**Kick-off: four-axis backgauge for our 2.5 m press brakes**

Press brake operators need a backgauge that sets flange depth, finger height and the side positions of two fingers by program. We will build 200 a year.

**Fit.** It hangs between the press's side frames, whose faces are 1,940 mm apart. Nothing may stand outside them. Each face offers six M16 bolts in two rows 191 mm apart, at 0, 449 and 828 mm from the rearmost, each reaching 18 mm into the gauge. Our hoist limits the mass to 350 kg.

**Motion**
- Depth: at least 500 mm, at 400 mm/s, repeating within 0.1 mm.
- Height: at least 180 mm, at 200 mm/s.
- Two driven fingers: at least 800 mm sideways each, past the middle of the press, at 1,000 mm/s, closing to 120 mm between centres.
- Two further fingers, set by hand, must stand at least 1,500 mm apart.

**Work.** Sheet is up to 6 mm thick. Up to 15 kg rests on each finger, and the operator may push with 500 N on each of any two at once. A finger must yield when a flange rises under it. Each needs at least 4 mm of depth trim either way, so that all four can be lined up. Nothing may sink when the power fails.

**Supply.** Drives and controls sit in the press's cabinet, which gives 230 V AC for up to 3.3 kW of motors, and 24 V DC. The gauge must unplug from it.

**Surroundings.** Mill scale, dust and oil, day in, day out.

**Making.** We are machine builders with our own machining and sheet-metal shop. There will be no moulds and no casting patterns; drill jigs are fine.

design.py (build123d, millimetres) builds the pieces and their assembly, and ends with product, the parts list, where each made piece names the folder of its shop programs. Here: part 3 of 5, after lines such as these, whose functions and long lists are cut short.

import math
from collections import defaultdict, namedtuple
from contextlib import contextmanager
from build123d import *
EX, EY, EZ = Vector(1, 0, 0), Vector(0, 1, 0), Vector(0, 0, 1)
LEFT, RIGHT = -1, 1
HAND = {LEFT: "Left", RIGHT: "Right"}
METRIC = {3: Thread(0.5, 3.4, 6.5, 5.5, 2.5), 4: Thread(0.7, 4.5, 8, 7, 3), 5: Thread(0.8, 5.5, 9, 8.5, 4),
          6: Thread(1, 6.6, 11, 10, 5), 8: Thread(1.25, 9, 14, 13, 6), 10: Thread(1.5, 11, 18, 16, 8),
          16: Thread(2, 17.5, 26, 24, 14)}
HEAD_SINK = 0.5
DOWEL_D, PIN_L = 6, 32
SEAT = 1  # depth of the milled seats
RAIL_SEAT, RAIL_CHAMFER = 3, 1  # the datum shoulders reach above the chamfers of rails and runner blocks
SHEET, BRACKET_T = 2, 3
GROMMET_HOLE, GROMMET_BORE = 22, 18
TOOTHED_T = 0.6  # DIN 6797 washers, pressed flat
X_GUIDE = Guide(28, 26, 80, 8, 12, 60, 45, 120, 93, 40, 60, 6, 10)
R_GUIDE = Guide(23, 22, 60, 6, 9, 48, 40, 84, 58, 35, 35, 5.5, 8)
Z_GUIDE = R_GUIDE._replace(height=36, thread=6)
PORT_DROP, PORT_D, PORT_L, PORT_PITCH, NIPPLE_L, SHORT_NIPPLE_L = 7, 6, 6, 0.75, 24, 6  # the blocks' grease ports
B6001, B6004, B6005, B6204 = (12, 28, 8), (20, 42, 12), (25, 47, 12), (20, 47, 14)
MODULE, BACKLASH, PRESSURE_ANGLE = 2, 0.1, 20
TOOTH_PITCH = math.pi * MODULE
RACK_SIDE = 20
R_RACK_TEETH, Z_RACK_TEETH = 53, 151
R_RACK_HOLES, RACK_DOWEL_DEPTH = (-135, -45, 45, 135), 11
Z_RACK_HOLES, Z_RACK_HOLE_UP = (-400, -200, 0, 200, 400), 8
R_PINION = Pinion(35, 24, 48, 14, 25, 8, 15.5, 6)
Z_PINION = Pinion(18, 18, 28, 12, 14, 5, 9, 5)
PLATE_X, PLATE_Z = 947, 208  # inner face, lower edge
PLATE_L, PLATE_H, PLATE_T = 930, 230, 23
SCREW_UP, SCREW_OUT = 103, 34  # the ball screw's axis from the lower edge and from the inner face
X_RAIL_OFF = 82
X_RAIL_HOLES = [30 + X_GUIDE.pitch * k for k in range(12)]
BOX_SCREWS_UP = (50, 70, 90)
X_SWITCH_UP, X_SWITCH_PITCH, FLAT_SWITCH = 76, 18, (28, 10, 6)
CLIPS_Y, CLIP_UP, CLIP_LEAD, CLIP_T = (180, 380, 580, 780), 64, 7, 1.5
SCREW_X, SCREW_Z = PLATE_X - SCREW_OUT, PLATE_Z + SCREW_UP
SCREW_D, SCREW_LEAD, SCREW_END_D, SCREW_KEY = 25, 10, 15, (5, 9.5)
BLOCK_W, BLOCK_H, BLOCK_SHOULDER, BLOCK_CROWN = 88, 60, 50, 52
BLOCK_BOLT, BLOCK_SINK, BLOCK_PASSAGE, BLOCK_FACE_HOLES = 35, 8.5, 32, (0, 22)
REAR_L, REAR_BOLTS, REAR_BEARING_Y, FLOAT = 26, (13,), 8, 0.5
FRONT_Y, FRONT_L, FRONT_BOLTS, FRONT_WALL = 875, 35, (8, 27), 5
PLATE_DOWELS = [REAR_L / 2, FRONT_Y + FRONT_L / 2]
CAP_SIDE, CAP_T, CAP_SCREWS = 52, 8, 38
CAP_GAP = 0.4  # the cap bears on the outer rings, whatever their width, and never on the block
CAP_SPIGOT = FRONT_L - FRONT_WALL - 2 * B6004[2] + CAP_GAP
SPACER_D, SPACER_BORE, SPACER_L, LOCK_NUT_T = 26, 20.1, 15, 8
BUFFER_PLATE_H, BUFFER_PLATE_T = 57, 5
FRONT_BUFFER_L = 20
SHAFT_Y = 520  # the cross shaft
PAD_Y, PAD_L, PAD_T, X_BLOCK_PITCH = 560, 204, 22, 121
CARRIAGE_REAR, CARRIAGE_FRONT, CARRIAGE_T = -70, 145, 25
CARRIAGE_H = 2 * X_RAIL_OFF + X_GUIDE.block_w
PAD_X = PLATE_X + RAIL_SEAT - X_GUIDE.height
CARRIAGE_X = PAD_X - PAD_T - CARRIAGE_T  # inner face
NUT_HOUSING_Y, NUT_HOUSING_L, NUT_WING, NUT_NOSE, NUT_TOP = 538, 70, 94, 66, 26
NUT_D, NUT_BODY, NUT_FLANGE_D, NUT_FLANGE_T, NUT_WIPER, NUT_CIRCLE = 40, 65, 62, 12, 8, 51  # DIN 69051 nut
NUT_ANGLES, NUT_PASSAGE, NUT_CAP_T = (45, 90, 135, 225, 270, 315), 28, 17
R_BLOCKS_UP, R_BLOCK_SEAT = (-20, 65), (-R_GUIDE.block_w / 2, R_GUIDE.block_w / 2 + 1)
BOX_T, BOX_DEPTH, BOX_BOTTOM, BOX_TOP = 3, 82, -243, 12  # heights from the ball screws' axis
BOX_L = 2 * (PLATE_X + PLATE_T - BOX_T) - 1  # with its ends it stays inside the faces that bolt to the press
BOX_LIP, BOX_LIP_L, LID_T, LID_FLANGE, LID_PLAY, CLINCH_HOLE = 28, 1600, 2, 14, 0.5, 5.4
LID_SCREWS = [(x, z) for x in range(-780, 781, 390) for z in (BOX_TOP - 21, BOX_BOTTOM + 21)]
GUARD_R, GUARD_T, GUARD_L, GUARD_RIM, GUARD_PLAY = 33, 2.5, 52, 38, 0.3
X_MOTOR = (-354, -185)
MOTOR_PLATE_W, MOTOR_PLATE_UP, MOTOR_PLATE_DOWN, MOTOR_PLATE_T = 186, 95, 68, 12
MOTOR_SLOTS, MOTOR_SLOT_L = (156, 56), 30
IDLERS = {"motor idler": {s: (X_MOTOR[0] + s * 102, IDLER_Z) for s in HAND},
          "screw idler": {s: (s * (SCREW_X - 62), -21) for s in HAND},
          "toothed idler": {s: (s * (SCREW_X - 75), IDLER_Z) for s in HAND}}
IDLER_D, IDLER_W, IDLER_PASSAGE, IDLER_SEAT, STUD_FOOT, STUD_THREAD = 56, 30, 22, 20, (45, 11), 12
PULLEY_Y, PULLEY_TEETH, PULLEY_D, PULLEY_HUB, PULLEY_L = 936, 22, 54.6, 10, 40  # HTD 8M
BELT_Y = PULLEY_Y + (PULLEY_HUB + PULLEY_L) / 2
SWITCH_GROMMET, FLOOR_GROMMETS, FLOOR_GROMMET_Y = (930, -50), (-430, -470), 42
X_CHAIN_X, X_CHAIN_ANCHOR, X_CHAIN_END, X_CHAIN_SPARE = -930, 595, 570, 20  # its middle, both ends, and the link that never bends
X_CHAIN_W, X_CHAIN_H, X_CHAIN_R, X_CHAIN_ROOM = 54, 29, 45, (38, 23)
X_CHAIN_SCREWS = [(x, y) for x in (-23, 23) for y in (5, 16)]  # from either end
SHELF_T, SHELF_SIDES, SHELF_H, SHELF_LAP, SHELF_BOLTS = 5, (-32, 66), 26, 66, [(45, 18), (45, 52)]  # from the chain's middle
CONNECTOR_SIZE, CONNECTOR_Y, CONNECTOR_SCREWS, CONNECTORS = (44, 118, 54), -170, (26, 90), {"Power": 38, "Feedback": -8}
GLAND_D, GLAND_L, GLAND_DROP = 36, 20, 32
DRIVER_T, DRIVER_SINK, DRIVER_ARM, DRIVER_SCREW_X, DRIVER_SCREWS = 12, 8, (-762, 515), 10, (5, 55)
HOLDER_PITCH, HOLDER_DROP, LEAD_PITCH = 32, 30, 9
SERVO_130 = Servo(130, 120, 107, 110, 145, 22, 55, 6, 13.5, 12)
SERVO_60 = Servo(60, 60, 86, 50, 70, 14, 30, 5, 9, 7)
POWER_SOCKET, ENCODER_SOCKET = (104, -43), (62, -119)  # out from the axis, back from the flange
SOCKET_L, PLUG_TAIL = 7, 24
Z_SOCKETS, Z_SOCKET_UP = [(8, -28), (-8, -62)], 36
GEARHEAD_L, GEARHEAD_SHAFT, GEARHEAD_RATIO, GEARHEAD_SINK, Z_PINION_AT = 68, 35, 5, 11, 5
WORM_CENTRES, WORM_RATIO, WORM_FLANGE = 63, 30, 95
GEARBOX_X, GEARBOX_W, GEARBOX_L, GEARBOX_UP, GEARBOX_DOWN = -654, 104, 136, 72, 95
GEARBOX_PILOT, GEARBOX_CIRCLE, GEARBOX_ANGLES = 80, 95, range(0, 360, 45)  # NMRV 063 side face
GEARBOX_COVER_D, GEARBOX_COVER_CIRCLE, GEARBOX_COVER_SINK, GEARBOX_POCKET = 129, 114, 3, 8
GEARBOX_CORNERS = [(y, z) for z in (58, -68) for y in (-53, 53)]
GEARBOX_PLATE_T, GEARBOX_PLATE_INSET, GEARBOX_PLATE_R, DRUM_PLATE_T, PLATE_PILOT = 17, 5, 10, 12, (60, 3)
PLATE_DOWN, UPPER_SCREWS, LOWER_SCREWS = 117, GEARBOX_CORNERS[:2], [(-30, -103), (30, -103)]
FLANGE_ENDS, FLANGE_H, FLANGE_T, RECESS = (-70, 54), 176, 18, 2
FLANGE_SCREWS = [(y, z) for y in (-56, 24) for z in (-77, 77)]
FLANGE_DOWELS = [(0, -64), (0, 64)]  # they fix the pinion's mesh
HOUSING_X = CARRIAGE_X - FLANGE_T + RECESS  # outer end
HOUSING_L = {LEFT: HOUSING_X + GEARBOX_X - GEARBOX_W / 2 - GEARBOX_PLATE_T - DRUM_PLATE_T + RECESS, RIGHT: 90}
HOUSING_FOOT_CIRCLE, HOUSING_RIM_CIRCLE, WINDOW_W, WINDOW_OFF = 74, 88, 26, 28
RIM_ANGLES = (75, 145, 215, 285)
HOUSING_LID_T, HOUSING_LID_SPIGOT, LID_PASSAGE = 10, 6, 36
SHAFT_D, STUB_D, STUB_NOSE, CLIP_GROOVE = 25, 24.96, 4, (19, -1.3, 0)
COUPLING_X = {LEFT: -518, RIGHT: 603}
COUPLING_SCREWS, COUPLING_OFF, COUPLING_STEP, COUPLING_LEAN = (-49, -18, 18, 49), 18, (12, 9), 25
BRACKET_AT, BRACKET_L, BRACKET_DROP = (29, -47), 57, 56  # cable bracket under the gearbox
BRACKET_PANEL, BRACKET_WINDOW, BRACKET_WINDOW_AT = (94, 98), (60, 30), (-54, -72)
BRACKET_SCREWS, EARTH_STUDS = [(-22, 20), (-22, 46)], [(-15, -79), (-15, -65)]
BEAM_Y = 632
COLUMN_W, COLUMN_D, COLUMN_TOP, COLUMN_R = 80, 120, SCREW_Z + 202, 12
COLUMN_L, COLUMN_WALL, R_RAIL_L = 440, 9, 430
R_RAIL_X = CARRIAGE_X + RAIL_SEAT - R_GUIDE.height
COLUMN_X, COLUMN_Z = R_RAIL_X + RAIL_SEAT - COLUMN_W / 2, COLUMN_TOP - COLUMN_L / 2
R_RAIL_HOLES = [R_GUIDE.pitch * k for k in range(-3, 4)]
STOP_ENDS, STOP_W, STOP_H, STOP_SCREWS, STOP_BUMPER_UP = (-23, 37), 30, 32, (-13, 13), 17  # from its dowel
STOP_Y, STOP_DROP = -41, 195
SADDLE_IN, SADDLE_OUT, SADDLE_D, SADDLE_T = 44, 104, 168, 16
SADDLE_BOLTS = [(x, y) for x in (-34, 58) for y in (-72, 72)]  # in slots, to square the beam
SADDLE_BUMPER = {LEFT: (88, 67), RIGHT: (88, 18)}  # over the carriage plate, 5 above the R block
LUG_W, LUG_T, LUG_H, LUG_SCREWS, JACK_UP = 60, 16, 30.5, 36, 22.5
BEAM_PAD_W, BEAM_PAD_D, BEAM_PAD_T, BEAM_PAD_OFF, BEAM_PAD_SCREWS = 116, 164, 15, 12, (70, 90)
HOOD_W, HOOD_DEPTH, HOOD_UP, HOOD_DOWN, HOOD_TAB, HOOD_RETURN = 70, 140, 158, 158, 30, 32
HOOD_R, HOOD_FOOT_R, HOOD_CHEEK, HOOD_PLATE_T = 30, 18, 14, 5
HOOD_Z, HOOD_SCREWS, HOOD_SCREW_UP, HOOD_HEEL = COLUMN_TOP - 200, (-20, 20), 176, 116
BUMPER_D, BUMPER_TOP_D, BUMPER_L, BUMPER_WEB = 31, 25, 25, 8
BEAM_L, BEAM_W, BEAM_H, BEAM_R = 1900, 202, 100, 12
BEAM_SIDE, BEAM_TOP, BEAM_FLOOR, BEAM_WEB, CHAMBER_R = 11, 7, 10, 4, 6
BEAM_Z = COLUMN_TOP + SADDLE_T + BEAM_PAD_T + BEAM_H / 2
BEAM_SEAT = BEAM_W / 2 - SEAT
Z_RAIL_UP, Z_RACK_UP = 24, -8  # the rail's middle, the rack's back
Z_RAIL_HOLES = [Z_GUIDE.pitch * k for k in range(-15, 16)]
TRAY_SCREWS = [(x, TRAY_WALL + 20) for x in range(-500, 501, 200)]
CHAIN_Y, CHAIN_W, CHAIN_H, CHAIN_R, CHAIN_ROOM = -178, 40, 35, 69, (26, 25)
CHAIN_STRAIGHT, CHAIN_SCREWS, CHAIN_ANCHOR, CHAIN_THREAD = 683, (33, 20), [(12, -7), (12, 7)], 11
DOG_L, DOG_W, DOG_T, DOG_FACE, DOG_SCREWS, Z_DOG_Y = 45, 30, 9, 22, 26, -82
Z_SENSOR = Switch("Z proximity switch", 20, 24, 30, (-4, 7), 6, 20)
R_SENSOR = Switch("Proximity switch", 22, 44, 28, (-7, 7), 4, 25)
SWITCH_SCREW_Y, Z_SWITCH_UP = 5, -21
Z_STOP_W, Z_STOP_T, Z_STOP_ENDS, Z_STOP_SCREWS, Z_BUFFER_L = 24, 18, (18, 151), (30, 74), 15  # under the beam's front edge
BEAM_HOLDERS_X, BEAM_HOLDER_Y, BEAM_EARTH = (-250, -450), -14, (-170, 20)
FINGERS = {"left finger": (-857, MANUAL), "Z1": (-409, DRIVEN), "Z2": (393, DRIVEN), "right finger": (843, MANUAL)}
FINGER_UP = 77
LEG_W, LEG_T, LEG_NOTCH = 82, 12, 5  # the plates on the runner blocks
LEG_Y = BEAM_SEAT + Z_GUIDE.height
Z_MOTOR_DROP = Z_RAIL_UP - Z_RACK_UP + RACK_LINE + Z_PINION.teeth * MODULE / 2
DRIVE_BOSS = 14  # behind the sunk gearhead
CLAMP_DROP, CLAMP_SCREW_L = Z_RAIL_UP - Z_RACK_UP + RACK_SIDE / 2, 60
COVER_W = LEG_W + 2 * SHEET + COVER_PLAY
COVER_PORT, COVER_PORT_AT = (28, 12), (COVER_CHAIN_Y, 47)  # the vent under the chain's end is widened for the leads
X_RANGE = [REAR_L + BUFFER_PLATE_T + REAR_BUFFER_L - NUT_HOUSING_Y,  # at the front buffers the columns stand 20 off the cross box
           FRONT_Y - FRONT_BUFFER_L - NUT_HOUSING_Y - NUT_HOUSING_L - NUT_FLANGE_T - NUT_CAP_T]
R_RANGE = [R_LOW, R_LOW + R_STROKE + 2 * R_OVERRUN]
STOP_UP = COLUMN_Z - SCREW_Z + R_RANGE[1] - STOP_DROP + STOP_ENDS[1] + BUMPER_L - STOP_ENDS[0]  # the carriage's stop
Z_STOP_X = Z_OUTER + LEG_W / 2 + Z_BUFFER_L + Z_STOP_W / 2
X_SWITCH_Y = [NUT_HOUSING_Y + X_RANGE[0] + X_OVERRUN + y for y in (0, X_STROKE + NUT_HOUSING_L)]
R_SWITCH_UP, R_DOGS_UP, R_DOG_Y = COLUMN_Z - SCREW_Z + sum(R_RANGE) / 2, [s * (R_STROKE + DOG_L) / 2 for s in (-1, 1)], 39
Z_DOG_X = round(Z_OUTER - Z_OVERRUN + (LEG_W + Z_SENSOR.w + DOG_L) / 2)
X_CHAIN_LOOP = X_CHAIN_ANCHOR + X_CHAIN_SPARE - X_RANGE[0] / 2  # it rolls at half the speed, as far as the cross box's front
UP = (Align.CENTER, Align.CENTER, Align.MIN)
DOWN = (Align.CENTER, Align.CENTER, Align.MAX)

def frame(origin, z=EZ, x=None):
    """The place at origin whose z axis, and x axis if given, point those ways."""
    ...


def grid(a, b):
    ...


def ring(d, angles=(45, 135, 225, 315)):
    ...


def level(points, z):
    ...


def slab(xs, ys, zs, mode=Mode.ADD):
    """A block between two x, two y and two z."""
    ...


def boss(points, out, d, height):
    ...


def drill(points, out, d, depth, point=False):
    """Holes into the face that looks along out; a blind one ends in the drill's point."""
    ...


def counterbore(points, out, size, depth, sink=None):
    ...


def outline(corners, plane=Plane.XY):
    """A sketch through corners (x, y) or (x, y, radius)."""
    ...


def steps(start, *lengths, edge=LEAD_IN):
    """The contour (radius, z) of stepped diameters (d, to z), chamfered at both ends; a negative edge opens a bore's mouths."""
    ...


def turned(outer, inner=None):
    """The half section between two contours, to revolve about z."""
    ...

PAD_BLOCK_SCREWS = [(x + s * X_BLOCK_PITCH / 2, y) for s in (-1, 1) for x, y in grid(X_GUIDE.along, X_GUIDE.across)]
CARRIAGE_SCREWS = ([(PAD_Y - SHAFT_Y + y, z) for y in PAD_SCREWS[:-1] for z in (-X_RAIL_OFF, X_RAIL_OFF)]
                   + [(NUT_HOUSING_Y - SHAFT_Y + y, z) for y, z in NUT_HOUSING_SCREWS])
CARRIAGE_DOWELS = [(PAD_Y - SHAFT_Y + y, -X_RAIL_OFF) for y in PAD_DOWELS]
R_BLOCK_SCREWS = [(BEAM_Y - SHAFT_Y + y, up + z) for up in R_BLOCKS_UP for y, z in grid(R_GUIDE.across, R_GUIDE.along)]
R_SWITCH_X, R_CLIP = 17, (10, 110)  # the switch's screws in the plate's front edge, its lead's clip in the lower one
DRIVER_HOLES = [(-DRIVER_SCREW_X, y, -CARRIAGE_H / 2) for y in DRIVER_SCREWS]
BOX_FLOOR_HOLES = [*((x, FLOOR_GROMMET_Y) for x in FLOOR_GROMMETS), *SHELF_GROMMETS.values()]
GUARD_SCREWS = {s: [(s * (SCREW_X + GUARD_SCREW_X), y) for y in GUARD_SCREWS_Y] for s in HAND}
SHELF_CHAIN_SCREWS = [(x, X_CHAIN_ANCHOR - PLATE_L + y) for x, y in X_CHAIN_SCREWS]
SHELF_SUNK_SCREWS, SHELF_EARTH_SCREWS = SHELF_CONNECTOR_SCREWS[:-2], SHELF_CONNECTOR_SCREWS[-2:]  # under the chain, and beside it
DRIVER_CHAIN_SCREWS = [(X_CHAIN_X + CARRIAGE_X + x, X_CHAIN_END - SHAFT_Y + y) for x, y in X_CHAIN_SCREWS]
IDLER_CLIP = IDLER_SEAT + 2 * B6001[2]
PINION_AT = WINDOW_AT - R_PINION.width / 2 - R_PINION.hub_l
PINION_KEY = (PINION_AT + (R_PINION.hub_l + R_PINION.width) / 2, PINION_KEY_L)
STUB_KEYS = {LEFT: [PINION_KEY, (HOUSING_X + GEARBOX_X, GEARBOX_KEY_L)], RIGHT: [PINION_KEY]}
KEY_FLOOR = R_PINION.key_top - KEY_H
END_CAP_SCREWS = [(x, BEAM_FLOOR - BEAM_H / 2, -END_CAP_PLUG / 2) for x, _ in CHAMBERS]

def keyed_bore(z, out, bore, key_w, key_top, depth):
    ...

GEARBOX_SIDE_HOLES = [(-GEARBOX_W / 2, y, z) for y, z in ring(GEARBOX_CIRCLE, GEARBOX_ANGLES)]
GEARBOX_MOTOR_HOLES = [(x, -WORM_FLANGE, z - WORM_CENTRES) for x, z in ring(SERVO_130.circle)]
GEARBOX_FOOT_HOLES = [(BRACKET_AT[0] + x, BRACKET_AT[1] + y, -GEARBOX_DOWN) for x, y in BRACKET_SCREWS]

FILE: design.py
def make_gearbox():
    """The ribbed die-cast case. Origin: the middle of the output; the motor flange looks to -y."""
    w, half, worm = GEARBOX_W / 2, GEARBOX_L / 2, (0, -WORM_FLANGE, -WORM_CENTRES)
    with BuildPart() as case:
        slab((-w, w), (-half, half), (-GEARBOX_DOWN, GEARBOX_UP))
        fillet(case.edges().filter_by(Axis.X), 4)
        with Locations(*[(x, s * half, 22) for x in range(-32, 33, 8) for s in (-1, 1)]):
            Box(4.5, 8, 84, mode=Mode.SUBTRACT)
        with Locations(*[(x, 0, GEARBOX_UP) for x in range(-32, 33, 8)]):
            Box(4.5, 84, 5, mode=Mode.SUBTRACT)
        holes, heads = ring(GEARBOX_CIRCLE, GEARBOX_ANGLES), ring(GEARBOX_COVER_CIRCLE, [a + 22.5 for a in GEARBOX_ANGLES])
        panel = [(y, z, 5) for y, z in ((5 - half, -78), (half - 5, -78), (half - 5, GEARBOX_UP - 4), (5 - half, GEARBOX_UP - 4))]
        extrude(outline(panel, Plane.YZ.offset(w)), -GEARBOX_POCKET, mode=Mode.SUBTRACT)
        with BuildSketch(Plane.YZ.offset(w - GEARBOX_POCKET)):  # the round side cover and the corner bosses
            Circle(GEARBOX_COVER_D / 2)
            with Locations(*GEARBOX_CORNERS):
                Circle(12.5)
        extrude(amount=GEARBOX_POCKET - GEARBOX_COVER_SINK)
        with BuildSketch(Plane.YZ.offset(w - GEARBOX_COVER_SINK)):  # its lobed mounting face, and the heads of its screws between the lobes
            Circle(GEARBOX_CIRCLE / 2 + 1)
            with Locations(*holes):
                Circle(7.5)
            with Locations(*heads):
                Circle(6.5)
                RegularPolygon(3, 6, major_radius=False, mode=Mode.SUBTRACT)
        extrude(amount=GEARBOX_COVER_SINK)
        with Locations(*[(w, 0, z) for z in (-83, -89)]):
            Box(GEARBOX_POCKET, GEARBOX_L - 12, 3, mode=Mode.SUBTRACT)
        drill([(w, y, z) for y, z in holes], EX, 8, 12)
        drill([(w, y, z) for y, z in GEARBOX_CORNERS], EX, METRIC[8].clear, 14)
        drill([(w, y, z) for y, z in UPPER_SCREWS], EX, METRIC[8].clear, GEARBOX_W)
        drill(level(grid(85, 100), GEARBOX_UP), EZ, 9, 8)
        drill([(x, -half, 46) for x in (-42.5, 42.5)], -EY, 9, 8)
        for s in (-1, 1):
            boss([(s * w, 0, 0)], EX * s, GEARBOX_PILOT - 0.05, 3)
            drill([(s * (w + 3), 0, 0)], EX * s, 54, 2)
        with BuildSketch(Plane.XZ.offset(WORM_FLANGE)):
            with Locations((0, -WORM_CENTRES)):
                RectangleRounded(SERVO_130.flange, SERVO_130.flange, 14)
        extrude(amount=-12)
        boss([worm], EY, 62, WORM_FLANGE - half + 4)
        drill([worm], -EY, SERVO_130.pilot, 4)
        drill([worm], -EY, 36.1, 62)
        drill([worm], -EY, 25, WORM_FLANGE + 55)
        drill([(w + 3, 0, 0)], EX, 40.1, GEARBOX_W + 6)
        drill([(14.1, 0, 0)], EX, 104, 28.2)
        drill(GEARBOX_SIDE_HOLES, -EX, 8, 16)
        drill(GEARBOX_MOTOR_HOLES, -EY, 8, 12)
        drill(GEARBOX_FOOT_HOLES, -EZ, 6, 13)
    return case.part


def make_worm_wheel():
    """The wheel on the hollow output shaft."""
    end = GEARBOX_W / 2 + 4
    with BuildPart() as wheel:
        revolve(turned(steps(-end, (40, -14), (100, 14), (40, end))), Axis.Z)
        keyed_bore(end, EZ, SHAFT_D, R_PINION.key_w, R_PINION.key_top, 2 * end)
    return wheel.part


def make_worm():
    with BuildPart() as worm:
        revolve(turned(steps(5, (36, 61.9), (24.9, WORM_FLANGE + 54.9))), Axis.Z)
        keyed_bore(0, -EZ, SERVO_130.shaft, SERVO_130.key_w, SERVO_130.key_top, SERVO_130.reach)
    return worm.part


def make_bumper():
    with BuildPart() as bumper:
        Cone(BUMPER_D / 2, BUMPER_TOP_D / 2, BUMPER_L, align=UP)
        fillet(bumper.edges().group_by(Axis.Z)[-1], 1.5)
        counterbore([(0, 0, BUMPER_L)], EZ, 6, BUMPER_L, BUMPER_L - BUMPER_WEB)
    return bumper.part


def chain_loop(finger):
    """The moving end and the middle of the chain's loop, measured outward from mid-span."""
    moving = abs(FINGERS[finger][0]) + COVER_W / 2
    return moving, (CHAIN_STRAIGHT + moving) / 2


def chain_band(plane, radius, h, anchor, loop, moving):
    """An energy chain seen from the side: from its anchor round the loop to its moving end."""
    with BuildSketch(plane) as sketch:
        with Locations((loop, radius)):
            Circle(radius + h / 2)
            Circle(radius - h / 2, mode=Mode.SUBTRACT)
            Rectangle(4 * radius, 4 * radius, align=(Align.MAX, Align.CENTER), mode=Mode.SUBTRACT)
        for z, start in ((0, anchor), (2 * radius, moving)):
            with Locations((loop, z)):
                Rectangle(loop - start, h, align=(Align.MAX, Align.CENTER))
    return sketch.sketch


X_CHAIN_ANCHOR_HOLES = [(x, X_CHAIN_ANCHOR + y, -X_CHAIN_H / 2) for x, y in X_CHAIN_SCREWS]
X_CHAIN_END_HOLES = [(x, X_CHAIN_END + y, 2 * X_CHAIN_R + X_CHAIN_H / 2) for x, y in X_CHAIN_SCREWS]


def make_x_chain(keep):
    """The run on the shelf (Keep.BOTTOM), or the loop that travels whole (Keep.TOP)"""
    ends = X_CHAIN_ANCHOR, X_CHAIN_LOOP, X_CHAIN_END
    with BuildPart() as chain:
        extrude(chain_band(Plane.YZ, X_CHAIN_R, X_CHAIN_H, *ends), X_CHAIN_W / 2, both=True)
        extrude(chain_band(Plane.YZ, X_CHAIN_R, X_CHAIN_ROOM[1], *ends), X_CHAIN_ROOM[0] / 2, both=True, mode=Mode.SUBTRACT)
        drill(X_CHAIN_ANCHOR_HOLES, -EZ, 4, CHAIN_THREAD)
        drill(X_CHAIN_END_HOLES, EZ, 4, CHAIN_THREAD)
        split(bisect_by=Plane.XY.offset(X_CHAIN_H / 2 + (0.3 if keep == Keep.TOP else 0.1)), keep=keep)
    return chain.part


def make_chain(finger, keep):
    """A closed energy chain: the run that lies in the tray (Keep.BOTTOM), or the loop that travels (Keep.TOP).
    Origin: mid-span, on the middle of the lower run; it loops toward +x."""
    (moving, loop), room = chain_loop(finger), (-CHAIN_ROOM[0] / 2, CHAIN_ROOM[0] / 2)
    with BuildPart() as chain:
        extrude(chain_band(Plane.XZ, CHAIN_R, CHAIN_H, 0.1, loop, moving), CHAIN_W / 2, both=True)
        extrude(chain_band(Plane.XZ, CHAIN_R, CHAIN_ROOM[1], 0.1, loop, moving), CHAIN_ROOM[0] / 2, both=True, mode=Mode.SUBTRACT)
        slab((0.1, 20), (-CHAIN_W / 2, CHAIN_W / 2), (-CHAIN_H / 2, CHAIN_THREAD - CHAIN_H / 2))
        slab((24, 76), room, (-CHAIN_H / 2, 0), Mode.SUBTRACT)  # the cables' ways out and in
        slab((moving + 4, moving + 44), room, (2 * CHAIN_R - CHAIN_H / 2, 2 * CHAIN_R), Mode.SUBTRACT)
        with Locations(*[(moving + x, 0, 2 * CHAIN_R + CHAIN_H / 2) for x in (56, 81, 106)]):
            Box(14, 20, 12, mode=Mode.SUBTRACT)
        with Locations(*[(x, s * CHAIN_W / 2, z) for x, z in ((moving + 46, 2 * CHAIN_R), (loop - 2, 0)) for s in (-1, 1)]):
            Box(1, 2, CHAIN_H, mode=Mode.SUBTRACT)
        with Locations(*[(moving + 21, s * CHAIN_W / 2, 2 * CHAIN_R) for s in (-1, 1)]):
            Box(18, 9, 22, mode=Mode.SUBTRACT)
        drill([(moving, y, 2 * CHAIN_R + z) for y, z in grid(*CHAIN_SCREWS)], -EX, 4, CHAIN_THREAD)
        drill(level(CHAIN_ANCHOR, -CHAIN_H / 2), -EZ, 5, CHAIN_THREAD)
        split(bisect_by=Plane.XY.offset(CHAIN_H / 2 + (0.3 if keep == Keep.TOP else 0.1)), keep=keep)
    return chain.part


def make_block_switch(size):
    """Senses along +y. Origin: between its screws, which lie along x."""
    w, length, h = size.w, size.length, size.h
    with BuildPart() as switch:
        slab((-w / 2, w / 2), (-SWITCH_SCREW_Y, length - SWITCH_SCREW_Y), (-h / 2, h / 2))
        chamfer(switch.edges().filter_by(Axis.Y), 1.5)
        with Locations((0, -SWITCH_SCREW_Y, 0)):
            Box(w - 4, 1.6, h - 5, mode=Mode.SUBTRACT)
        for s in (-1, 1):
            counterbore([(s * w / 2, 0, z) for z in size.screws], EX * s, 3, w, size.sink)
    return switch.part


def make_flat_switch():
    with BuildPart() as switch:
        Box(*FLAT_SWITCH, align=UP)
        counterbore([(s * X_SWITCH_PITCH / 2, 0, FLAT_SWITCH[2]) for s in (-1, 1)], EZ, 3, FLAT_SWITCH[2])
    return switch.part


def make_grommet(t):
    with BuildPart() as grommet:
        revolve(turned(steps(-1.5, (25, 0), (GROMMET_HOLE, t), (25, t + 1.5)), steps(-1.5, (GROMMET_BORE, t + 1.5), edge=-0.5)), Axis.Z)
    return grommet.part


def make_cover_grommet():
    w, h = COVER_PORT
    with BuildPart() as grommet:
        for z, rim, length, mode in ((0, 0, SHEET, Mode.ADD), (-1, 1.5, 1, Mode.ADD), (SHEET, 1.5, 1, Mode.ADD), (-1, -1.5, SHEET + 2, Mode.SUBTRACT)):
            with BuildSketch(Plane.XY.offset(z)):
                SlotOverall(w + 2 * rim, h + 2 * rim)
            extrude(amount=length, mode=mode)
    return grommet.part


def make_window_grommet():
    w, h = BRACKET_WINDOW
    with BuildPart() as grommet:
        for z, rim, length, mode in ((0, 0, BRACKET_T, Mode.ADD), (-1.5, 1.5, 1.5, Mode.ADD), (BRACKET_T, 1.5, 1.5, Mode.ADD),
                                     (-1.5, -2, BRACKET_T + 3, Mode.SUBTRACT)):
            with BuildSketch(Plane.XY.offset(z)):
                RectangleRounded(w + 2 * rim, h + 2 * rim, 3 + rim)
            extrude(amount=length, mode=mode)
    return grommet.part

def make_cable_clip():
    """For a lead along x. Origin: under its screw."""
    with BuildPart() as clip:
        slab((-4, 4), (-4, CLIP_LEAD), (0, CLIP_T))
        slab((-4, 4), (CLIP_LEAD - 3, CLIP_LEAD + 3), (0, 4.5))
        slab((-4, 4), (CLIP_LEAD - 1.6, CLIP_LEAD + 1.6), (0, 3.2), Mode.SUBTRACT)
        drill([(0, 0, CLIP_T)], EZ, METRIC[3].clear, CLIP_T)
    return clip.part


def make_cable_holder():
    with BuildPart() as holder:
        Box(HOLDER_PITCH + 12, 16, 4, align=UP)
        Box(10, 16, HOLDER_DROP - 17, align=UP)
        with BuildSketch(Plane.YZ):
            with Locations((0, HOLDER_DROP)):
                RectangleRounded(40, 40, 9)
                RectangleRounded(34, 34, 6, mode=Mode.SUBTRACT)
        extrude(amount=5, both=True)
        drill([(s * HOLDER_PITCH / 2, 0, 4) for s in (-1, 1)], EZ, METRIC[5].clear, 4)
    return holder.part


def make_connector():
    """A surface housing of size 16 B with a gland at each end; the cabinet's plug goes in from below."""
    w, length, h = CONNECTOR_SIZE
    with BuildPart() as housing:
        Box(w, length, h, align=DOWN)
        fillet(housing.edges().filter_by(Axis.Z), 4)
        for s in (-1, 1):
            boss([(0, s * length / 2, -GLAND_DROP)], EY * s, GLAND_D, GLAND_L)
        extrude(outline([(-17, -42), (17, -42), (17, 36), (11, 42), (-17, 42)], Plane.XY.offset(-h)), 12, mode=Mode.SUBTRACT)
        drill(level(grid(*CONNECTOR_SCREWS), 0), EZ, 5, 10)
    return housing.part


def make_star_knob():
    with BuildPart() as knob:
        revolve(turned(steps(0, (6, 3), (8, CLAMP_SCREW_L), (18, CLAMP_SCREW_L + 12), (40, CLAMP_SCREW_L + 25))), Axis.Z)
        with Locations((0, 0, CLAMP_SCREW_L)), PolarLocations(22, 7):
            Cylinder(6, 25, align=UP, mode=Mode.SUBTRACT)
    return knob.part

# ---------------------------------------------------------------- layout, in the order of assembly

PLACES, BODIES, JOINS, STEPS = defaultdict(list), defaultdict(list, frame=[]), [], [[]]
JOINTS, COUPLES, STOPS, DRIVES, TOOLS = [], [], [], [], []


def place(piece, at, body):
    PLACES[piece].append(at)
    BODIES[body].append(f"{piece}-{len(PLACES[piece])}")
    return BODIES[body][-1]


def step(copies, way, travel):
    STEPS[-1].append({"put": copies, "from": way, "travel": travel} if STEPS[-1] else {"put": copies})
    return copies


def fit(piece, at, body, way=EZ, travel=60, **joins):
    """Puts one copy in from that way; press=copy and the like join it to what is there."""
    copy, = step([place(piece, at, body)], way, travel)
    JOINS.extend([copy, other, how] for how, other in joins.items())
    return copy


def fit_unit(parts, way=EZ, travel=60):
    return step([place(*part) for part in parts], way, travel)


def spot(at, point):
    return (at * Pos(point)).position


def aim(at, direction):
    return spot(at, direction) - at.position


def screws(size, length, at, points, out, body, kind="Screw"):
    """Screws whose heads bear on those points of the piece placed at at."""
    return fit_unit([(f"{kind} M{size}x{length}", at * frame(p, out), body) for p in points], aim(at, out), length + 2)


def sideways(move):
    """What was put last is brought in from the side, clear of its hole."""
    last = STEPS[-1][-1]
    last["path"] = [last.pop("from") * (last.pop("travel") + 8), move]


def from_between_the_sides():
    """The screws put last come in from behind, and then straight along the 500 that a driver needs."""
    STEPS[-1][-1]["travel"] = 500
    sideways(EY * -PLATE_L)


def locked(copies, held_in):
    """Thread locker."""
    JOINS.extend([copy, held_in, "glue"] for copy in copies)


def dowels(d, length, at, points, out, body, held_in):
    for pin in fit_unit([(f"Dowel {d}x{length}", at * frame(p, -out), body) for p in points], aim(at, out), length + 2):
        JOINS.append([pin, held_in, "press"])


def bearing(name, at, inner, outer, way, travel=60):
    """inner, outer: each ring's body and, if it is fast there, the copy that it sits on and how."""
    rings = fit_unit([(f"Inner ring {name}", at, inner[0]), (f"Outer ring {name}", at, outer[0])], way, travel)
    JOINS.extend([copy, *held[1:]] for copy, held in zip(rings, (inner, outer)) if held[1:])


def bumper(at, body, on):
    copy = fit("Bumper", at, body, aim(at, EZ), 20)
    locked(screws(6, 20, at, [(0, 0, BUMPER_WEB)], EZ, body), on)
    return copy


@contextmanager
def group(name, way, travel):
    STEPS.append([])
    yield
    steps_aside = STEPS.pop()
    STEPS[-1].append({"group": name, "steps": steps_aside})
    step([f"@{name}"], way, travel)


def joint(name, kind, on, at, axis, moves=None, **more):
    JOINTS.append({"name": name, "type": kind, "on": on, "moves": moves or name, "at": at, "axis": axis, **more})
    return name


def couple(follows, drive, between, **more):
    COUPLES.append({"follows": follows, "drive": drive, "between": between, **more})


def into_gap(toward, along, offset, size):
    """Where a pinion's first tooth points when a gap of the rack lies offset along it from the pinion's axis."""
    angle = math.remainder(offset, TOOTH_PITCH) / (size.teeth * MODULE / 2)
    return toward * math.cos(angle) + along * math.sin(angle)


def on_screw(side, y):
    return frame((side * SCREW_X, y, SCREW_Z), EY, EX * side)


def on_shaft(side, x, toward=EY):
    return frame((side * x, SHAFT_Y, SCREW_Z), EX * -side, toward)


BOX, BEAM = Pos(0, PLATE_L, SCREW_Z), Pos(0, BEAM_Y, BEAM_Z)
UNDER_BEAM, GEARBOX = BEAM * Pos(0, 0, -BEAM_H / 2), Pos(GEARBOX_X, SHAFT_Y, SCREW_Z)
X_SERVO = BOX * frame((X_MOTOR[0], -MOTOR_PLATE_T, X_MOTOR[1]), EY, -EZ)
R_SERVO = GEARBOX * frame((0, -WORM_FLANGE, -WORM_CENTRES), EY, EX)
CABLE_BRACKET, SHELF = GEARBOX * Pos(*BRACKET_AT, -GEARBOX_DOWN), BOX * Pos(X_CHAIN_X, 0, BOX_BOTTOM)
X_CHAIN = SHELF * Pos(0, -PLATE_L, X_CHAIN_H / 2)
CONNECTOR_AT = {kind: SHELF * Pos(x, CONNECTOR_Y, -SHELF_T) for kind, x in CONNECTORS.items()}
DRIVER_HOLDER = Pos(*DRIVER_ARM, SCREW_Z - CARRIAGE_H / 2 - DRIVER_T)
R_TOOTH = into_gap(EY, EZ, COLUMN_Z - SCREW_Z + R_RACK_TEETH * TOOTH_PITCH / 2, R_PINION)


def plug_places(servo, power_tail, encoder_tail):
    return [servo * frame((out - SOCKET_L, 0, z), EX, tail) for (out, z), tail in ((POWER_SOCKET, power_tail), (ENCODER_SOCKET, encoder_tail))]


X_PLUGS, R_PLUGS = plug_places(X_SERVO, EZ, EY), plug_places(R_SERVO, EY, EY)


def fit_servo(axis, at, plugs, body):
    rotor = joint(f"{axis} rotor", "hinge", body, at.position, EY)
    motor = fit_unit([(f"{axis} servo", at, body), (f"{axis} servo rotor", at, rotor)], -EY, 70)
    screws(8, 22, at, level(ring(SERVO_130.circle), -SERVO_130.flange_t), -EZ, body)
    for piece, where in zip(("Power plug", "Encoder plug"), plugs):
        fit(piece, where, body, aim(at, EX), 15)
    return motor


def build_side(side):
    """Side plate, rails, ball screw and carriage."""
    hand, inward, at = HAND[side].lower(), EX * -side, Pos(side * PLATE_X, 0, PLATE_Z)
    spin = joint(f"{hand} screw", "hinge", "frame", on_screw(side, FRONT_Y + FRONT_L / 2).position, EY)
    plate = fit(f"{HAND[side]} side plate", at, "frame")
    if side == RIGHT:
        for y in X_SWITCH_Y:
            switch = at * frame((0, y, X_SWITCH_UP), inward, EY)
            fit("X limit switch", switch, "frame", inward)
            screws(3, 8, switch, [(s * X_SWITCH_PITCH / 2, 0, FLAT_SWITCH[2] - 3 - HEAD_SINK) for s in (-1, 1)], EZ, "frame")
        for y in CLIPS_Y:
            clip = at * frame((0, y, CLIP_UP), inward, EY)
            fit("Cable clip", clip, "frame", inward)
            screws(3, 6, clip, [(0, 0, CLIP_T)], EZ, "frame")
    pads = []
    for up in (-1, 1):
        z = SCREW_Z + up * X_RAIL_OFF
        rail = frame((side * (PLATE_X + RAIL_SEAT), 0, z), inward, EY)
        fit("X rail", rail * Pos(PLATE_L / 2, 0), "frame", inward)
        screws(8, 25, rail, [(y, 0, X_GUIDE.h - X_GUIDE.sink) for y in X_RAIL_HOLES], EZ, "frame")
        for s in (1, -1):
            block = rail * Pos(PAD_Y + s * X_BLOCK_PITCH / 2, 0)
            fit("X block", block, "carriage", -EY, 700)
            fit_nipple("Grease nipple" if s < 0 else "Short grease nipple", block, X_GUIDE, s, "carriage")
        pad = frame((side * PAD_X, PAD_Y, z), inward, EY * up * side)
        pads.append(fit("Carriage pad", pad, "carriage", inward))
        screws(8, 22, pad, level(PAD_BLOCK_SCREWS, PAD_T - 8 - HEAD_SINK), EZ, "carriage")
    dowels(DOWEL_D, 20, at, [(-side * 8, y, SCREW_UP) for y in PLATE_DOWELS], inward, "frame", plate)

    rear, front, nut_at = on_screw(side, 0), on_screw(side, FRONT_Y), on_screw(side, NUT_HOUSING_Y + NUT_HOUSING_L)
    with group(f"{hand} screw line", inward, 100):
        screw, nut = fit_unit([("Ball screw", rear, spin), ("Ball nut", nut_at, "carriage")])
        housing = fit("Nut housing", on_screw(side, NUT_HOUSING_Y), "carriage", -EY, 600)
        nut_cap = fit("Nut cap", nut_at * Pos(0, 0, NUT_FLANGE_T), "carriage", EY, 400)
        screws(6, 35, nut_at, level(ring(NUT_CIRCLE, NUT_ANGLES), NUT_FLANGE_T + NUT_CAP_T - 6 - HEAD_SINK), EZ, "carriage")
        with group(f"{hand} front block", EY, 170):
            block = fit("Front bearing block", front, "frame")
            front_buffer = fit("Front buffer", front * Pos(0, 0, -FRONT_BUFFER_L), "frame", -EY, glue=block)
        for k in range(2):
            bearing("7004", front * Pos(0, 0, FRONT_WALL + k * B6004[2]), (spin,), ("frame",), EY, 100)
        cap = front * Pos(0, 0, FRONT_L + CAP_GAP)
        fit("Bearing cap", cap, "frame", EY, 80)
        screws(5, 16, cap, level(grid(CAP_SCREWS, CAP_SCREWS), CAP_T), EZ, "frame")
        fit("Bearing spacer", cap * Pos(0, 0, -CAP_SPIGOT), spin, EY, 80)
        locked([fit("Lock nut", cap * Pos(0, 0, SPACER_L - CAP_SPIGOT), spin, EY)], screw)
        with group(f"{hand} rear block", -EY, 100):
            block = fit("Rear bearing block", rear, "frame")
            back = fit("Buffer plate", rear * Pos(0, 0, REAR_L), "frame", EY, glue=block)
            rear_buffer = fit("Screw buffer", rear * Pos(0, 0, REAR_L + BUFFER_PLATE_T), "frame", EY, glue=back)
            bearing("6004", rear * Pos(0, 0, REAR_BEARING_Y), (spin,), ("frame", block, "press"), -EY)
        fit("Circlip 20", rear * Pos(0, 0, REAR_BEARING_Y - 1.2), spin, -EY, 20, snap=screw)
    for block_at, bolts in ((rear, REAR_BOLTS), (front, FRONT_BOLTS)):
        screws(8, 55, block_at, [(SCREW_OUT - BLOCK_SHOULDER + BLOCK_SINK, s * BLOCK_BOLT, z) for s in (-1, 1) for z in bolts], -EX, "frame")
    couple(spin, "X", [screw, nut], ratio=-360 / SCREW_LEAD, unit=True)
    STOPS.extend([{"joint": "X", "at": X_RANGE[0], "between": [housing, rear_buffer]}, {"joint": "X", "at": X_RANGE[1], "between": [nut_cap, front_buffer]}])

    carriage = Pos(side * CARRIAGE_X, SHAFT_Y, SCREW_Z)
    dowels(DOWEL_D, PIN_L, carriage, [(side * (CARRIAGE_T - PIN_L / 2), y, z) for y, z in CARRIAGE_DOWELS], inward, "carriage", pads[0])
    with group(f"{hand} carriage", inward, 60):
        fit(f"{HAND[side]} carriage plate", carriage, "carriage")
        for up, s in zip(R_BLOCKS_UP, (-1, 1)):
            block = frame((side * R_RAIL_X, BEAM_Y, SCREW_Z + up), -inward, EZ)
            fit("R block", block, "carriage", inward)
            fit_nipple("Grease nipple" if s < 0 else "Short grease nipple", block, R_GUIDE, s, "carriage")
        screws(6, 22, carriage, [(side * (CARRIAGE_T - 6 - HEAD_SINK), y, z) for y, z in R_BLOCK_SCREWS], -inward, "carriage")
    screws(8, 30, carriage, [(side * (8 + HEAD_SINK), y, z) for y, z in CARRIAGE_SCREWS], inward, "carriage")
    CARRIAGE_STOPS[side] = fit_stop(frame((side * CARRIAGE_X, BEAM_Y + STOP_Y, SCREW_Z + STOP_UP), inward, EZ), "carriage")
    if side == LEFT:
        fit_switch(R_SENSOR, R_SWITCH, 1, "carriage")
        fit("Cable clip", R_LEAD_CLIP, "carriage", -EZ)
        screws(3, 6, R_LEAD_CLIP, [(0, 0, CLIP_T)], EZ, "carriage")


UNDER_CARRIAGE = Pos(-CARRIAGE_X, SHAFT_Y, SCREW_Z - CARRIAGE_H / 2)
R_LEAD_CLIP = UNDER_CARRIAGE * frame((-R_CLIP[0], R_CLIP[1], 0), -EZ, EY)
R_SWITCH = frame((-CARRIAGE_X - R_SWITCH_X, SHAFT_Y + CARRIAGE_FRONT + R_SENSOR.w / 2, SCREW_Z + R_SWITCH_UP), -EZ, EY)


def fit_switch(size, at, side, body):
    fit(size.name, at, body, aim(at, EX * side), 20)
    screws(3, size.screw_l, at, [(side * (size.w / 2 - size.sink), 0, z) for z in size.screws], EX * side, body)


def fit_nipple(piece, block, guide, end, body):
    at = block * frame((end * guide.length / 2, 0, guide.height - PORT_DROP), EX * end, EY)
    fit(piece, at, body, aim(at, EZ), 10)


def fit_stop(at, body, buffered=False):
    """Gives the copy that meets the other stop."""
    with group(f"stop {len(PLACES['Column stop']) + 1}", aim(at, EZ), 60):
        face = stop = fit("Column stop", at, body)
        dowels(DOWEL_D, 20, at, [(0, 0, -9)], -EZ, body, stop)
        if buffered:
            face = bumper(at * frame((STOP_ENDS[1], 0, STOP_BUMPER_UP), EX), body, stop)
    screws(8, 40, at, [(x, 0, STOP_H - 8 - HEAD_SINK) for x in STOP_SCREWS], EZ, body)
    return face


def earthed(length, at, points, out, body):
    """M5 screws on toothed washers, which bite into bare metal."""
    for p in points:
        with group(f"earth screw {len(PLACES['Toothed washer']) + 1}", aim(at, out), length + 2):
            screws(5, length, at, [Vector(p) + out * TOOTHED_T], out, body)
            fit("Toothed washer", at * frame(p, out), body, aim(at, -out))


def fit_holder(at, body):
    fit("Cable holder", at, body, -EZ, 20)
    screws(5, 12, at, [(s * HOLDER_PITCH / 2, 0, 4) for s in (-1, 1)], EZ, body)


def fit_dog(at, piece="Switch dog", grip=DOG_T - 5 - HEAD_SINK):
    fit(piece, at, "beam", aim(at, EZ), 20)
    screws(5, 12, at, [(s * DOG_SCREWS / 2, 0, grip) for s in (-1, 1)], EZ, "beam")


def fit_pulley(piece, at, body, key_top):
    with group(f"{body} pulley", EY, 90):
        pulley = fit(piece, at, body)
        locked(screws(5, 6, at, [(key_top + 6, 0, PULLEY_HUB / 2)], EX, body, "Set screw"), pulley)
    return pulley


def build_belt_drive():
    with group("cross box", EY, 100):
        box = fit("Cross box", BOX, "frame")
        for x, z in grid(*MOTOR_SLOTS):
            fit("Weld nut", BOX * frame((X_MOTOR[0] + x, BOX_T, X_MOTOR[1] + z), EY), "frame", Vector(0, 0.8, 0.6), 120, weld=box)
        for x, y in SHELF_BOLTS:
            fit("Weld nut", BOX * Pos(X_CHAIN_X + x, y, BOX_BOTTOM + BOX_T), "frame", Vector(0, 0.8, 0.6), 120, weld=box)
        for x, z in LID_SCREWS:
            fit("Clinch nut", BOX * frame((x, BOX_DEPTH - BOX_T, z), -EY), "frame", -EY, 10, press=box)
            sideways(Vector(0, 100, (BOX_TOP + BOX_BOTTOM) / 2 - z))
        for x, y in GUARD_SCREWS[LEFT] + GUARD_SCREWS[RIGHT]:
            fit("Clinch nut", BOX * frame((x, y, BOX_TOP - BOX_T), -EZ), "frame", -EZ, 10, press=box)
            sideways(EY * 100)
        fit("Box end", BOX * frame((BOX_L / 2, 0, 0), EX, EY), "frame", EX, weld=box)  # both ends are stitch welded from inside
        fit("Stepped box end", BOX, "frame", -EX, 90, weld=box)
        fit("Box grommet", BOX * frame((SWITCH_GROMMET[0], 0, SWITCH_GROMMET[1]), EY), "frame", -EY, 20, snap=box)
        for x, y in BOX_FLOOR_HOLES:
            fit("Box grommet", BOX * Pos(x, y, BOX_BOTTOM), "frame", -EZ, 20, snap=box)
        idlers = []
        for kind, side in ((kind, side) for kind in IDLERS for side in HAND):
            (x, z), piece = IDLERS[kind][side], "Toothed idler" if kind == "toothed idler" else "Idler"
            at = BOX * frame((x, BOX_T, z), EY, EX)
            spin = joint(f"{HAND[side].lower()} {kind}", "hinge", "frame", spot(at, (0, 0, IDLER_SEAT + B6001[2])), EY)
            stud = fit("Idler stud", at, "frame", EY, 90)
            screws(8, 12, at, [(0, 0, -BOX_T)], -EZ, "frame")
            with group(spin, EY, 90):
                idlers.append((spin, fit(piece, at * Pos(0, 0, IDLER_SEAT + B6001[2] - IDLER_W / 2), spin)))
                for k in range(2):
                    bearing("6001", at * Pos(0, 0, IDLER_SEAT + k * B6001[2]), ("frame",), (*idlers[-1], "press"), EY)
            fit("Circlip 12", at * Pos(0, 0, IDLER_CLIP), "frame", EY, 20, snap=stud)
    screws(8, 16, BOX, [(s * (PLATE_X + PLATE_T / 2), BOX_T, z - SCREW_UP) for s in HAND for z in BOX_SCREWS_UP], EY, "frame")

    plate = BOX * frame((X_MOTOR[0], 0, X_MOTOR[1]), -EY, EX)
    with group("X motor", -EY, 80):
        fit("Motor plate", plate, "frame")
        motor = fit_servo("X", X_SERVO, X_PLUGS, "frame")
    driver = fit_pulley("Motor pulley", X_SERVO * Pos(0, 0, PULLEY_Y - PLATE_L + MOTOR_PLATE_T), "X rotor", SERVO_130.key_top)
    washers(plate, level(grid(*MOTOR_SLOTS), MOTOR_PLATE_T), EZ, "frame", 25)
    pulleys = [fit_pulley("Screw pulley", on_screw(s, PULLEY_Y), f"{HAND[s].lower()} screw", SCREW_KEY[1]) for s in HAND]
    belt = place("Belt", Pos(0, BELT_Y, SCREW_Z), "frame")
    STEPS[-1].append({"put": [belt], "in_place": "wound"})
    couple("X rotor", "left screw", [driver, pulleys[0]], belt=belt)
    for spin, idler in idlers:
        couple(spin, "X rotor", [idler, driver], belt=belt, crossed=idler.startswith("Idler"))
    for side in HAND:
        fit(f"{HAND[side]} pulley guard", BOX * Pos(side * SCREW_X, 0, 0), "frame")
        screws(4, 8, BOX, level(GUARD_SCREWS[side], BOX_TOP + GUARD_T), EZ, "frame")
    fit("Box lid", BOX, "frame", EY)
    screws(4, 8, BOX, [(x, BOX_DEPTH + LID_T, z) for x, z in LID_SCREWS], EY, "frame")
    # 4.8 N m at 3000 rpm, belt 1:1, lead 10, efficiency 0.85
    DRIVES.append({"joint": "X", "by": motor, "rated": 2550, "peak": 7600, "speed": 500})


def washers(at, points, out, body, length):
    """M8 screws with a washer under each head."""
    for p in points:
        with group(f"screw with washer {len(PLACES['Washer M8']) + 1}", aim(at, out), length + 2):
            screws(8, length, at, [Vector(p) + out * 1.6], out, body)
            fit("Washer M8", at * frame(p, out), body, aim(at, -out))


def on_saddle(side):
    return frame((side * COLUMN_X, BEAM_Y, COLUMN_TOP), EZ, EX * side)


def build_lift(side):
    """Column and pinion housing; on the left also gearbox and motor."""
    hand, inward, middle, saddle = HAND[side].lower(), EX * -side, Pos(side * COLUMN_X, BEAM_Y, COLUMN_Z), on_saddle(side)
    with group(f"{hand} column", EZ, 420):
        column = fit("Column", middle * frame((0, 0, 0), EZ * side, EX * side), "beam")
        top = fit("Saddle", saddle, "beam", weld=column)  # fillet weld, 4 mm
        rail = middle * frame((side * (COLUMN_W / 2 - RAIL_SEAT), 0, 0), -inward, EZ)
        fit("R rail", rail, "beam", -inward, 90)
        screws(6, 20, rail, [(z, 0, R_GUIDE.h - R_GUIDE.sink) for z in R_RAIL_HOLES], EZ, "beam")
        rack_at = middle * frame((0, SEAT - COLUMN_D / 2, 0), -EY, EZ)
        with group(f"{hand} rack", -EY, 60):
            rack = fit("R rack", rack_at, "beam")
            dowels(DOWEL_D, 20, rack_at, [(0, 0, RACK_DOWEL_DEPTH - 1 - 20)], -EZ, "beam", rack)
        screws(6, 16, rack_at, [(z, 0, SEAT - COLUMN_WALL) for z in R_RACK_HOLES], -EZ, "beam")
        STEPS[-1][-1]["travel"] = COLUMN_D + 20
        low_stop = bumper(saddle * frame((*SADDLE_BUMPER[side], 0), -EZ), "beam", top)
        for z in R_DOGS_UP if side == LEFT else ():
            fit_dog(middle * frame((-COLUMN_W / 2, R_DOG_Y, z), -EX, EZ))
    high_stop = fit_stop(middle * frame((side * COLUMN_W / 2, STOP_Y, -STOP_DROP), -inward, EZ), "beam", buffered=True)
    STOPS.extend([{"joint": "R", "at": R_RANGE[0], "between": [low_stop, f"{HAND[side]} carriage plate-1"]},
                  {"joint": "R", "at": R_RANGE[1], "between": [high_stop, CARRIAGE_STOPS[side]]}])

    drum, shaft, flange = on_shaft(side, HOUSING_X), on_shaft(side, HOUSING_X, R_TOOTH), on_shaft(side, CARRIAGE_X)
    rim, rim_screws = drum * Pos(0, 0, HOUSING_L[side]), ring(HOUSING_RIM_CIRCLE, RIM_ANGLES)
    with group(f"{hand} pinion drive", -EY, 200):
        housing = fit(f"{HAND[side]} pinion housing", drum, "carriage")
        stub = f"{HAND[side]} stub shaft-1"
        bearing("6204", drum, ("R shaft", stub, "press"), ("carriage", housing, "press"), -inward)
        with group(f"{hand} pinion shaft", inward, 140):
            fit(f"{HAND[side]} stub shaft", shaft, "R shaft")
            fit("Pinion key", shaft * Pos(KEY_FLOOR, 0, PINION_KEY[0]), "R shaft", R_TOOTH, 20, press=stub)
            wheel = fit_pinion("R pinion", shaft * Pos(0, 0, PINION_AT), R_PINION, "R shaft", -inward, 8)
            for z, _ in STUB_KEYS[side][1:]:
                fit("Gearbox key", shaft * Pos(KEY_FLOOR, 0, z), "R shaft", R_TOOTH, 20, press=stub)
        fit("Circlip 20", shaft * Pos(0, 0, -1.2), "R shaft", -inward, 20, snap=stub)
        fit("Housing flange", flange, "carriage", -inward)
        screws(8, 20, flange, level(ring(HOUSING_FOOT_CIRCLE), 8 + HEAD_SINK), -EZ, "carriage")
        if side == RIGHT:
            with group("housing lid", inward, 170):
                lid = fit("Housing lid", rim, "carriage")
                bearing("6005", rim * Pos(0, 0, -HOUSING_LID_SPIGOT), ("R shaft", stub, "glue"), ("carriage", lid, "press"), -inward)  # retaining compound
            screws(6, 22, rim, level(rim_screws, HOUSING_LID_T), EZ, "carriage")
    dowels(DOWEL_D, PIN_L, flange, level(FLANGE_DOWELS, FLANGE_T), EZ, "carriage", f"{HAND[side]} carriage plate-1")
    screws(8, 25, flange, level(FLANGE_SCREWS, FLANGE_T - 8 - HEAD_SINK), EZ, "carriage")
    from_between_the_sides()
    if side == LEFT:
        drum_plate = rim * Pos(0, 0, -RECESS)
        fit("Drum plate", drum_plate, "carriage", inward, 230)
        screws(6, 16, drum_plate, level(rim_screws, DRUM_PLATE_T - 6 - HEAD_SINK), EZ, "carriage")
        from_between_the_sides()
        plate = drum_plate * Pos(0, 0, DRUM_PLATE_T)
        with group("gearbox", inward, 230):
            _, worm_wheel, worm = fit_unit([("Gearbox", GEARBOX, "carriage"), ("Worm wheel", on_shaft(side, -GEARBOX_X, R_TOOTH), "R shaft"),
                                            ("Worm", R_SERVO, "R rotor")])
            fit("Gearbox plate", plate, "carriage", -inward)
            screws(8, 22, plate, level(ring(GEARBOX_CIRCLE, GEARBOX_ANGLES), 8 + HEAD_SINK), -EZ, "carriage")
        screws(8, 130, plate, level(UPPER_SCREWS, GEARBOX_PLATE_T + GEARBOX_W - GEARBOX_COVER_SINK), EZ, "carriage")
        from_between_the_sides()
        screws(8, 30, plate, level(LOWER_SCREWS, GEARBOX_PLATE_T), EZ, "carriage")
        from_between_the_sides()
        motor = fit_servo("R", R_SERVO, R_PLUGS, "carriage")
        with group("cable bracket", -EZ, 60):
            bracket = fit("Cable bracket", CABLE_BRACKET, "carriage")
            fit("Window grommet", CABLE_BRACKET * frame((BRACKET_WINDOW_AT[0], 0, BRACKET_WINDOW_AT[1]), EY, EX), "carriage", -EY, 20, snap=bracket)
        screws(6, 12, CABLE_BRACKET, level(BRACKET_SCREWS, -BRACKET_T), -EZ, "carriage")
        earthed(12, CABLE_BRACKET, [(x, 0, z) for x, z in EARTH_STUDS], -EY, "carriage")
        fit_unit([("Nut M5", CABLE_BRACKET * frame((x, BRACKET_T, z), EY), "carriage") for x, z in EARTH_STUDS], EY, 20)
        couple("R shaft", "R", [wheel, rack], ratio=360 / (R_PINION.teeth * TOOTH_PITCH))
        couple("R rotor", "R shaft", [worm, worm_wheel], ratio=WORM_RATIO, unit=True)
        # 4.8 N m at 6 A and 2000 rpm, worm 30:1 of efficiency 0.7, pitch radius 35.
        # The peak is the drive's current limit: 9.5 A give 7.6 N m, and so the 160 N m that the gearbox bears.
        DRIVES.append({"joint": "R", "by": motor, "rated": 2880, "peak": 4570, "speed": 244, "brake": True})


def build_hood(side):
    """Goes on once the beam is squared and bolted."""
    hand, inward, hood = HAND[side].lower(), EX * -side, Pos(side * COLUMN_X, BEAM_Y - COLUMN_D / 2, HOOD_Z)
    with group(f"{hand} hood", -EY, 160):
        foot = fit("Hood plate", hood * frame((0, 0, 0), -EY, EX), "beam")
        strip = fit("Hood", hood, "beam", -EY, weld=foot)
        for s in (-1, 1):  # corner welds, ground flush; 4 mm fillets on the plate
            cheek = fit("Hood cheek", hood * frame(((s * (HOOD_W - HOOD_PLATE_T) - HOOD_PLATE_T) / 2, 0, 0), EX, EY), "beam", EX * s, weld=strip)
            JOINS.append([cheek, foot, "weld"])
    screws(6, 12, hood, [(x, -HOOD_PLATE_T, HOOD_SCREW_UP) for x in HOOD_SCREWS], -EY, "beam")


def build_x_chain():
    with group("X chain", -EZ, 60):
        fit("Chain driver", UNDER_CARRIAGE, "carriage")
        fit_holder(DRIVER_HOLDER * frame((0, 0, 0), -EZ, EX), "carriage")
        fit_unit([("X chain run", X_CHAIN, "frame"), ("X chain loop", X_CHAIN, "carriage")], -EZ)
        screws(4, 12, UNDER_CARRIAGE, level(DRIVER_CHAIN_SCREWS, -DRIVER_SINK), EZ, "carriage")
    screws(6, 16, UNDER_CARRIAGE, [(x, y, 6 + HEAD_SINK - DRIVER_T) for x, y, _ in DRIVER_HOLES], -EZ, "carriage")
    with group("shelf", -EZ, 60):
        fit("Chain shelf", SHELF, "frame")
        for kind, at in CONNECTOR_AT.items():
            fit(f"{kind} socket", at, "frame", -EZ)
        screws(5, 12, SHELF, level(SHELF_SUNK_SCREWS, 0), EZ, "frame", "Sunk screw")
        earthed(12, SHELF, level(SHELF_EARTH_SCREWS, 0), EZ, "frame")
    screws(8, 16, SHELF, level(SHELF_BOLTS, -SHELF_T), -EZ, "frame")
    screws(4, 12, SHELF, level(SHELF_CHAIN_SCREWS, -SHELF_T), -EZ, "frame")


def fit_pinion(piece, at, size, body, way, screw):
    wheel = fit(piece, at, body, way, 90)
    locked(screws(size.screw, screw, at, [(size.key_top + screw, 0, size.hub_l / 2)], EX, body, "Set screw"), wheel)
    return wheel


def build_cross_shaft():
    """The couplings ride on the shaft as it goes in, and are then pushed over the stubs."""
    places = {s: frame((x, SHAFT_Y, SCREW_Z), EX * s, EZ.rotate(Axis.X, -COUPLING_LEAN) * s) for s, x in COUPLING_X.items()}
    shaft = fit("Cross shaft", frame((COUPLING_X[LEFT] + 0.5, SHAFT_Y, SCREW_Z), EX), "R shaft", -EY)
    couplings = [place("Coupling", at, "R shaft") for at in places.values()]
    STEPS[-1].append({"put": couplings, "along": shaft})
    for coupling, (side, at) in zip(couplings, places.items()):
        JOINS.extend([coupling, held, "clamp"] for held in (shaft, f"{HAND[side]} stub shaft-1"))
        screws(6, 22, at, [(COUPLING_OFF, COUPLING_STEP[1], z) for z in COUPLING_SCREWS], EY, "R shaft")

def build_beam():
    with group("beam", EZ, 150):
        beam = fit("Beam", BEAM, "beam")
        for s in (-1, 1):
            rail = BEAM * frame((0, s * BEAM_SEAT, Z_RAIL_UP), EY * s, EX)
            fit("Z rail", rail, "beam", EY * s)
            screws(6, 25, rail, [(x, 0, Z_GUIDE.h - Z_GUIDE.sink) for x in Z_RAIL_HOLES], EZ, "beam")
            rack = BEAM * frame((s * Z_RACK_TEETH * TOOTH_PITCH / 2, -BEAM_SEAT - RACK_SIDE / 2, Z_RACK_UP), -EZ, EX)
            fit("Z rack", rack, "beam", -EY)
            screws(6, 25, rack, [(x, RACK_SIDE / 2 - 6 - HEAD_SINK, Z_RACK_HOLE_UP) for x in Z_RACK_HOLES], EY, "beam")
            stop_at = UNDER_BEAM * Pos(s * Z_STOP_X, 0)
            with group(f"{HAND[s].lower()} Z stop", -EZ, 30):
                stop = fit("Z stop", stop_at, "beam")
                Z_BUFFERS[s] = fit("Z buffer", stop_at * Pos(-s * (Z_STOP_W + Z_BUFFER_L) / 2, Z_STOP_ENDS[1] - Z_STOP_T / 2), "beam", EX * -s, glue=stop)
            screws(8, 20, stop_at, [(0, y, 8 + HEAD_SINK - Z_STOP_T) for y in Z_STOP_SCREWS], -EZ, "beam")
            cap = BEAM * frame((s * BEAM_L / 2, 0, 0), EX * s, EY * s)
            fit("Beam end cap", cap, "beam", EX * s)
            screws(5, 20, cap * Pos(0, -BEAM_FLOOR), END_CAP_SCREWS, -EY, "beam")
            pad = on_saddle(s) * Pos(BEAM_PAD_OFF, 0, SADDLE_T)
            fit("Beam pad", pad, "beam", -EZ)
            screws(8, 20, pad, level(grid(*BEAM_PAD_SCREWS), 8 + HEAD_SINK), -EZ, "beam")
            fit_dog(UNDER_BEAM * frame((s * Z_DOG_X, Z_DOG_Y, 0), -EZ, EX), "Z switch dog", SHEET)
        fit("Chain tray", UNDER_BEAM, "beam", -EZ)
        screws(5, 12, UNDER_BEAM, level(TRAY_SCREWS, -SHEET), -EZ, "beam")
        earthed(12, UNDER_BEAM, [(*BEAM_EARTH, 0)], -EZ, "beam")
        for x in BEAM_HOLDERS_X:
            fit_holder(UNDER_BEAM * frame((x, BEAM_HOLDER_Y, 0), -EZ, EX), "beam")
    for side in HAND:
        washers(on_saddle(side), level(SADDLE_BOLTS, 0), -EZ, "beam", 30)
        for s in (-1, 1):
            lug = on_saddle(side) * frame((0, s * SADDLE_D / 2, 0), EY * s, EX * -s)
            fit("Jack lug", lug, "beam", aim(lug, EZ), 20)
            screws(6, 20, lug, [(k * LUG_SCREWS / 2, SADDLE_T / 2, LUG_T - 6 - HEAD_SINK) for k in (-1, 1)], EZ, "beam")
            with group(f"jack screw {len(PLACES['Jack lug'])}", aim(lug, EZ), 25):
                screws(8, 40, lug, [(0, JACK_UP, 40 - (SADDLE_D - BEAM_PAD_D) / 2)], EZ, "beam")
                fit("Nut M8", lug * Pos(0, JACK_UP, LUG_T), "beam", aim(lug, -EZ))


def on_finger(name):
    return BEAM * Pos(FINGERS[name][0], 0, FINGER_UP)


def on_z_motor(name):
    return BEAM * Pos(FINGERS[name][0], -LEG_Y - LEG_T, Z_RAIL_UP - Z_MOTOR_DROP)


def on_z_switch(name, side):
    return on_z_motor(name) * Pos(side * (LEG_W + Z_SENSOR.w) / 2, LEG_T + DRIVE_BOSS / 2, Z_SWITCH_UP)


def on_z_servo(name):
    return on_z_motor(name) * frame((0, GEARHEAD_SINK - GEARHEAD_L, 0), EY, -EX)


def build_z_drive(name, side, plate):
    """Drive plate with gearhead, pinion and motor, built aside."""
    face, servo = on_z_motor(name) * frame((0, GEARHEAD_SINK, 0), EY, -EX), on_z_servo(name)
    turned_in = on_z_motor(name) * frame((0, GEARHEAD_SINK, 0), EY, into_gap(EZ, EX, -FINGERS[name][0], Z_PINION))
    spin, rotor = (joint(f"{name} {part}", "hinge", name, at.position, EY) for part, at in (("pinion", face), ("rotor", servo)))
    with group(f"{name} drive", -EY, 80):
        fit("Drive plate", plate, name)
        with group(f"{name} gearhead", -EY, 60):
            _, output, sun = fit_unit([("Gearhead", face, name), ("Gearhead output", turned_in, spin), ("Gearhead sun", face, rotor)])
            wheel = fit_pinion("Z pinion", turned_in * Pos(0, 0, Z_PINION_AT), Z_PINION, spin, EY, 5)
        screws(5, 20, face, level(ring(SERVO_60.circle), LEG_T + DRIVE_BOSS - GEARHEAD_SINK - 5 - HEAD_SINK), EZ, name)
        motor = fit_unit([("Z servo", servo, name), ("Z servo rotor", servo, rotor)], -EY)
        screws(5, 16, servo, level(ring(SERVO_60.circle), -SERVO_60.flange_t), -EZ, name)
        for x, z in Z_SOCKETS:
            fit("Z plug", servo * Pos(x, Z_SOCKET_UP, z), name, EY, 10, press=motor[0])  # pushed in and latched
    # Past mid-span the pinion runs on to the other length of rack
    couple(spin, name, [wheel, f"Z rack-{1 if side == LEFT else 2}"], ratio=-360 / (Z_PINION.teeth * TOOTH_PITCH))
    couple(rotor, spin, [sun, output], ratio=GEARHEAD_RATIO, unit=True)
    # 1.27 N m at 3000 rpm, planetary 5:1 of efficiency 0.95, pitch radius 18
    DRIVES.append({"joint": name, "by": motor, "rated": 330, "peak": 1000, "speed": 1130})
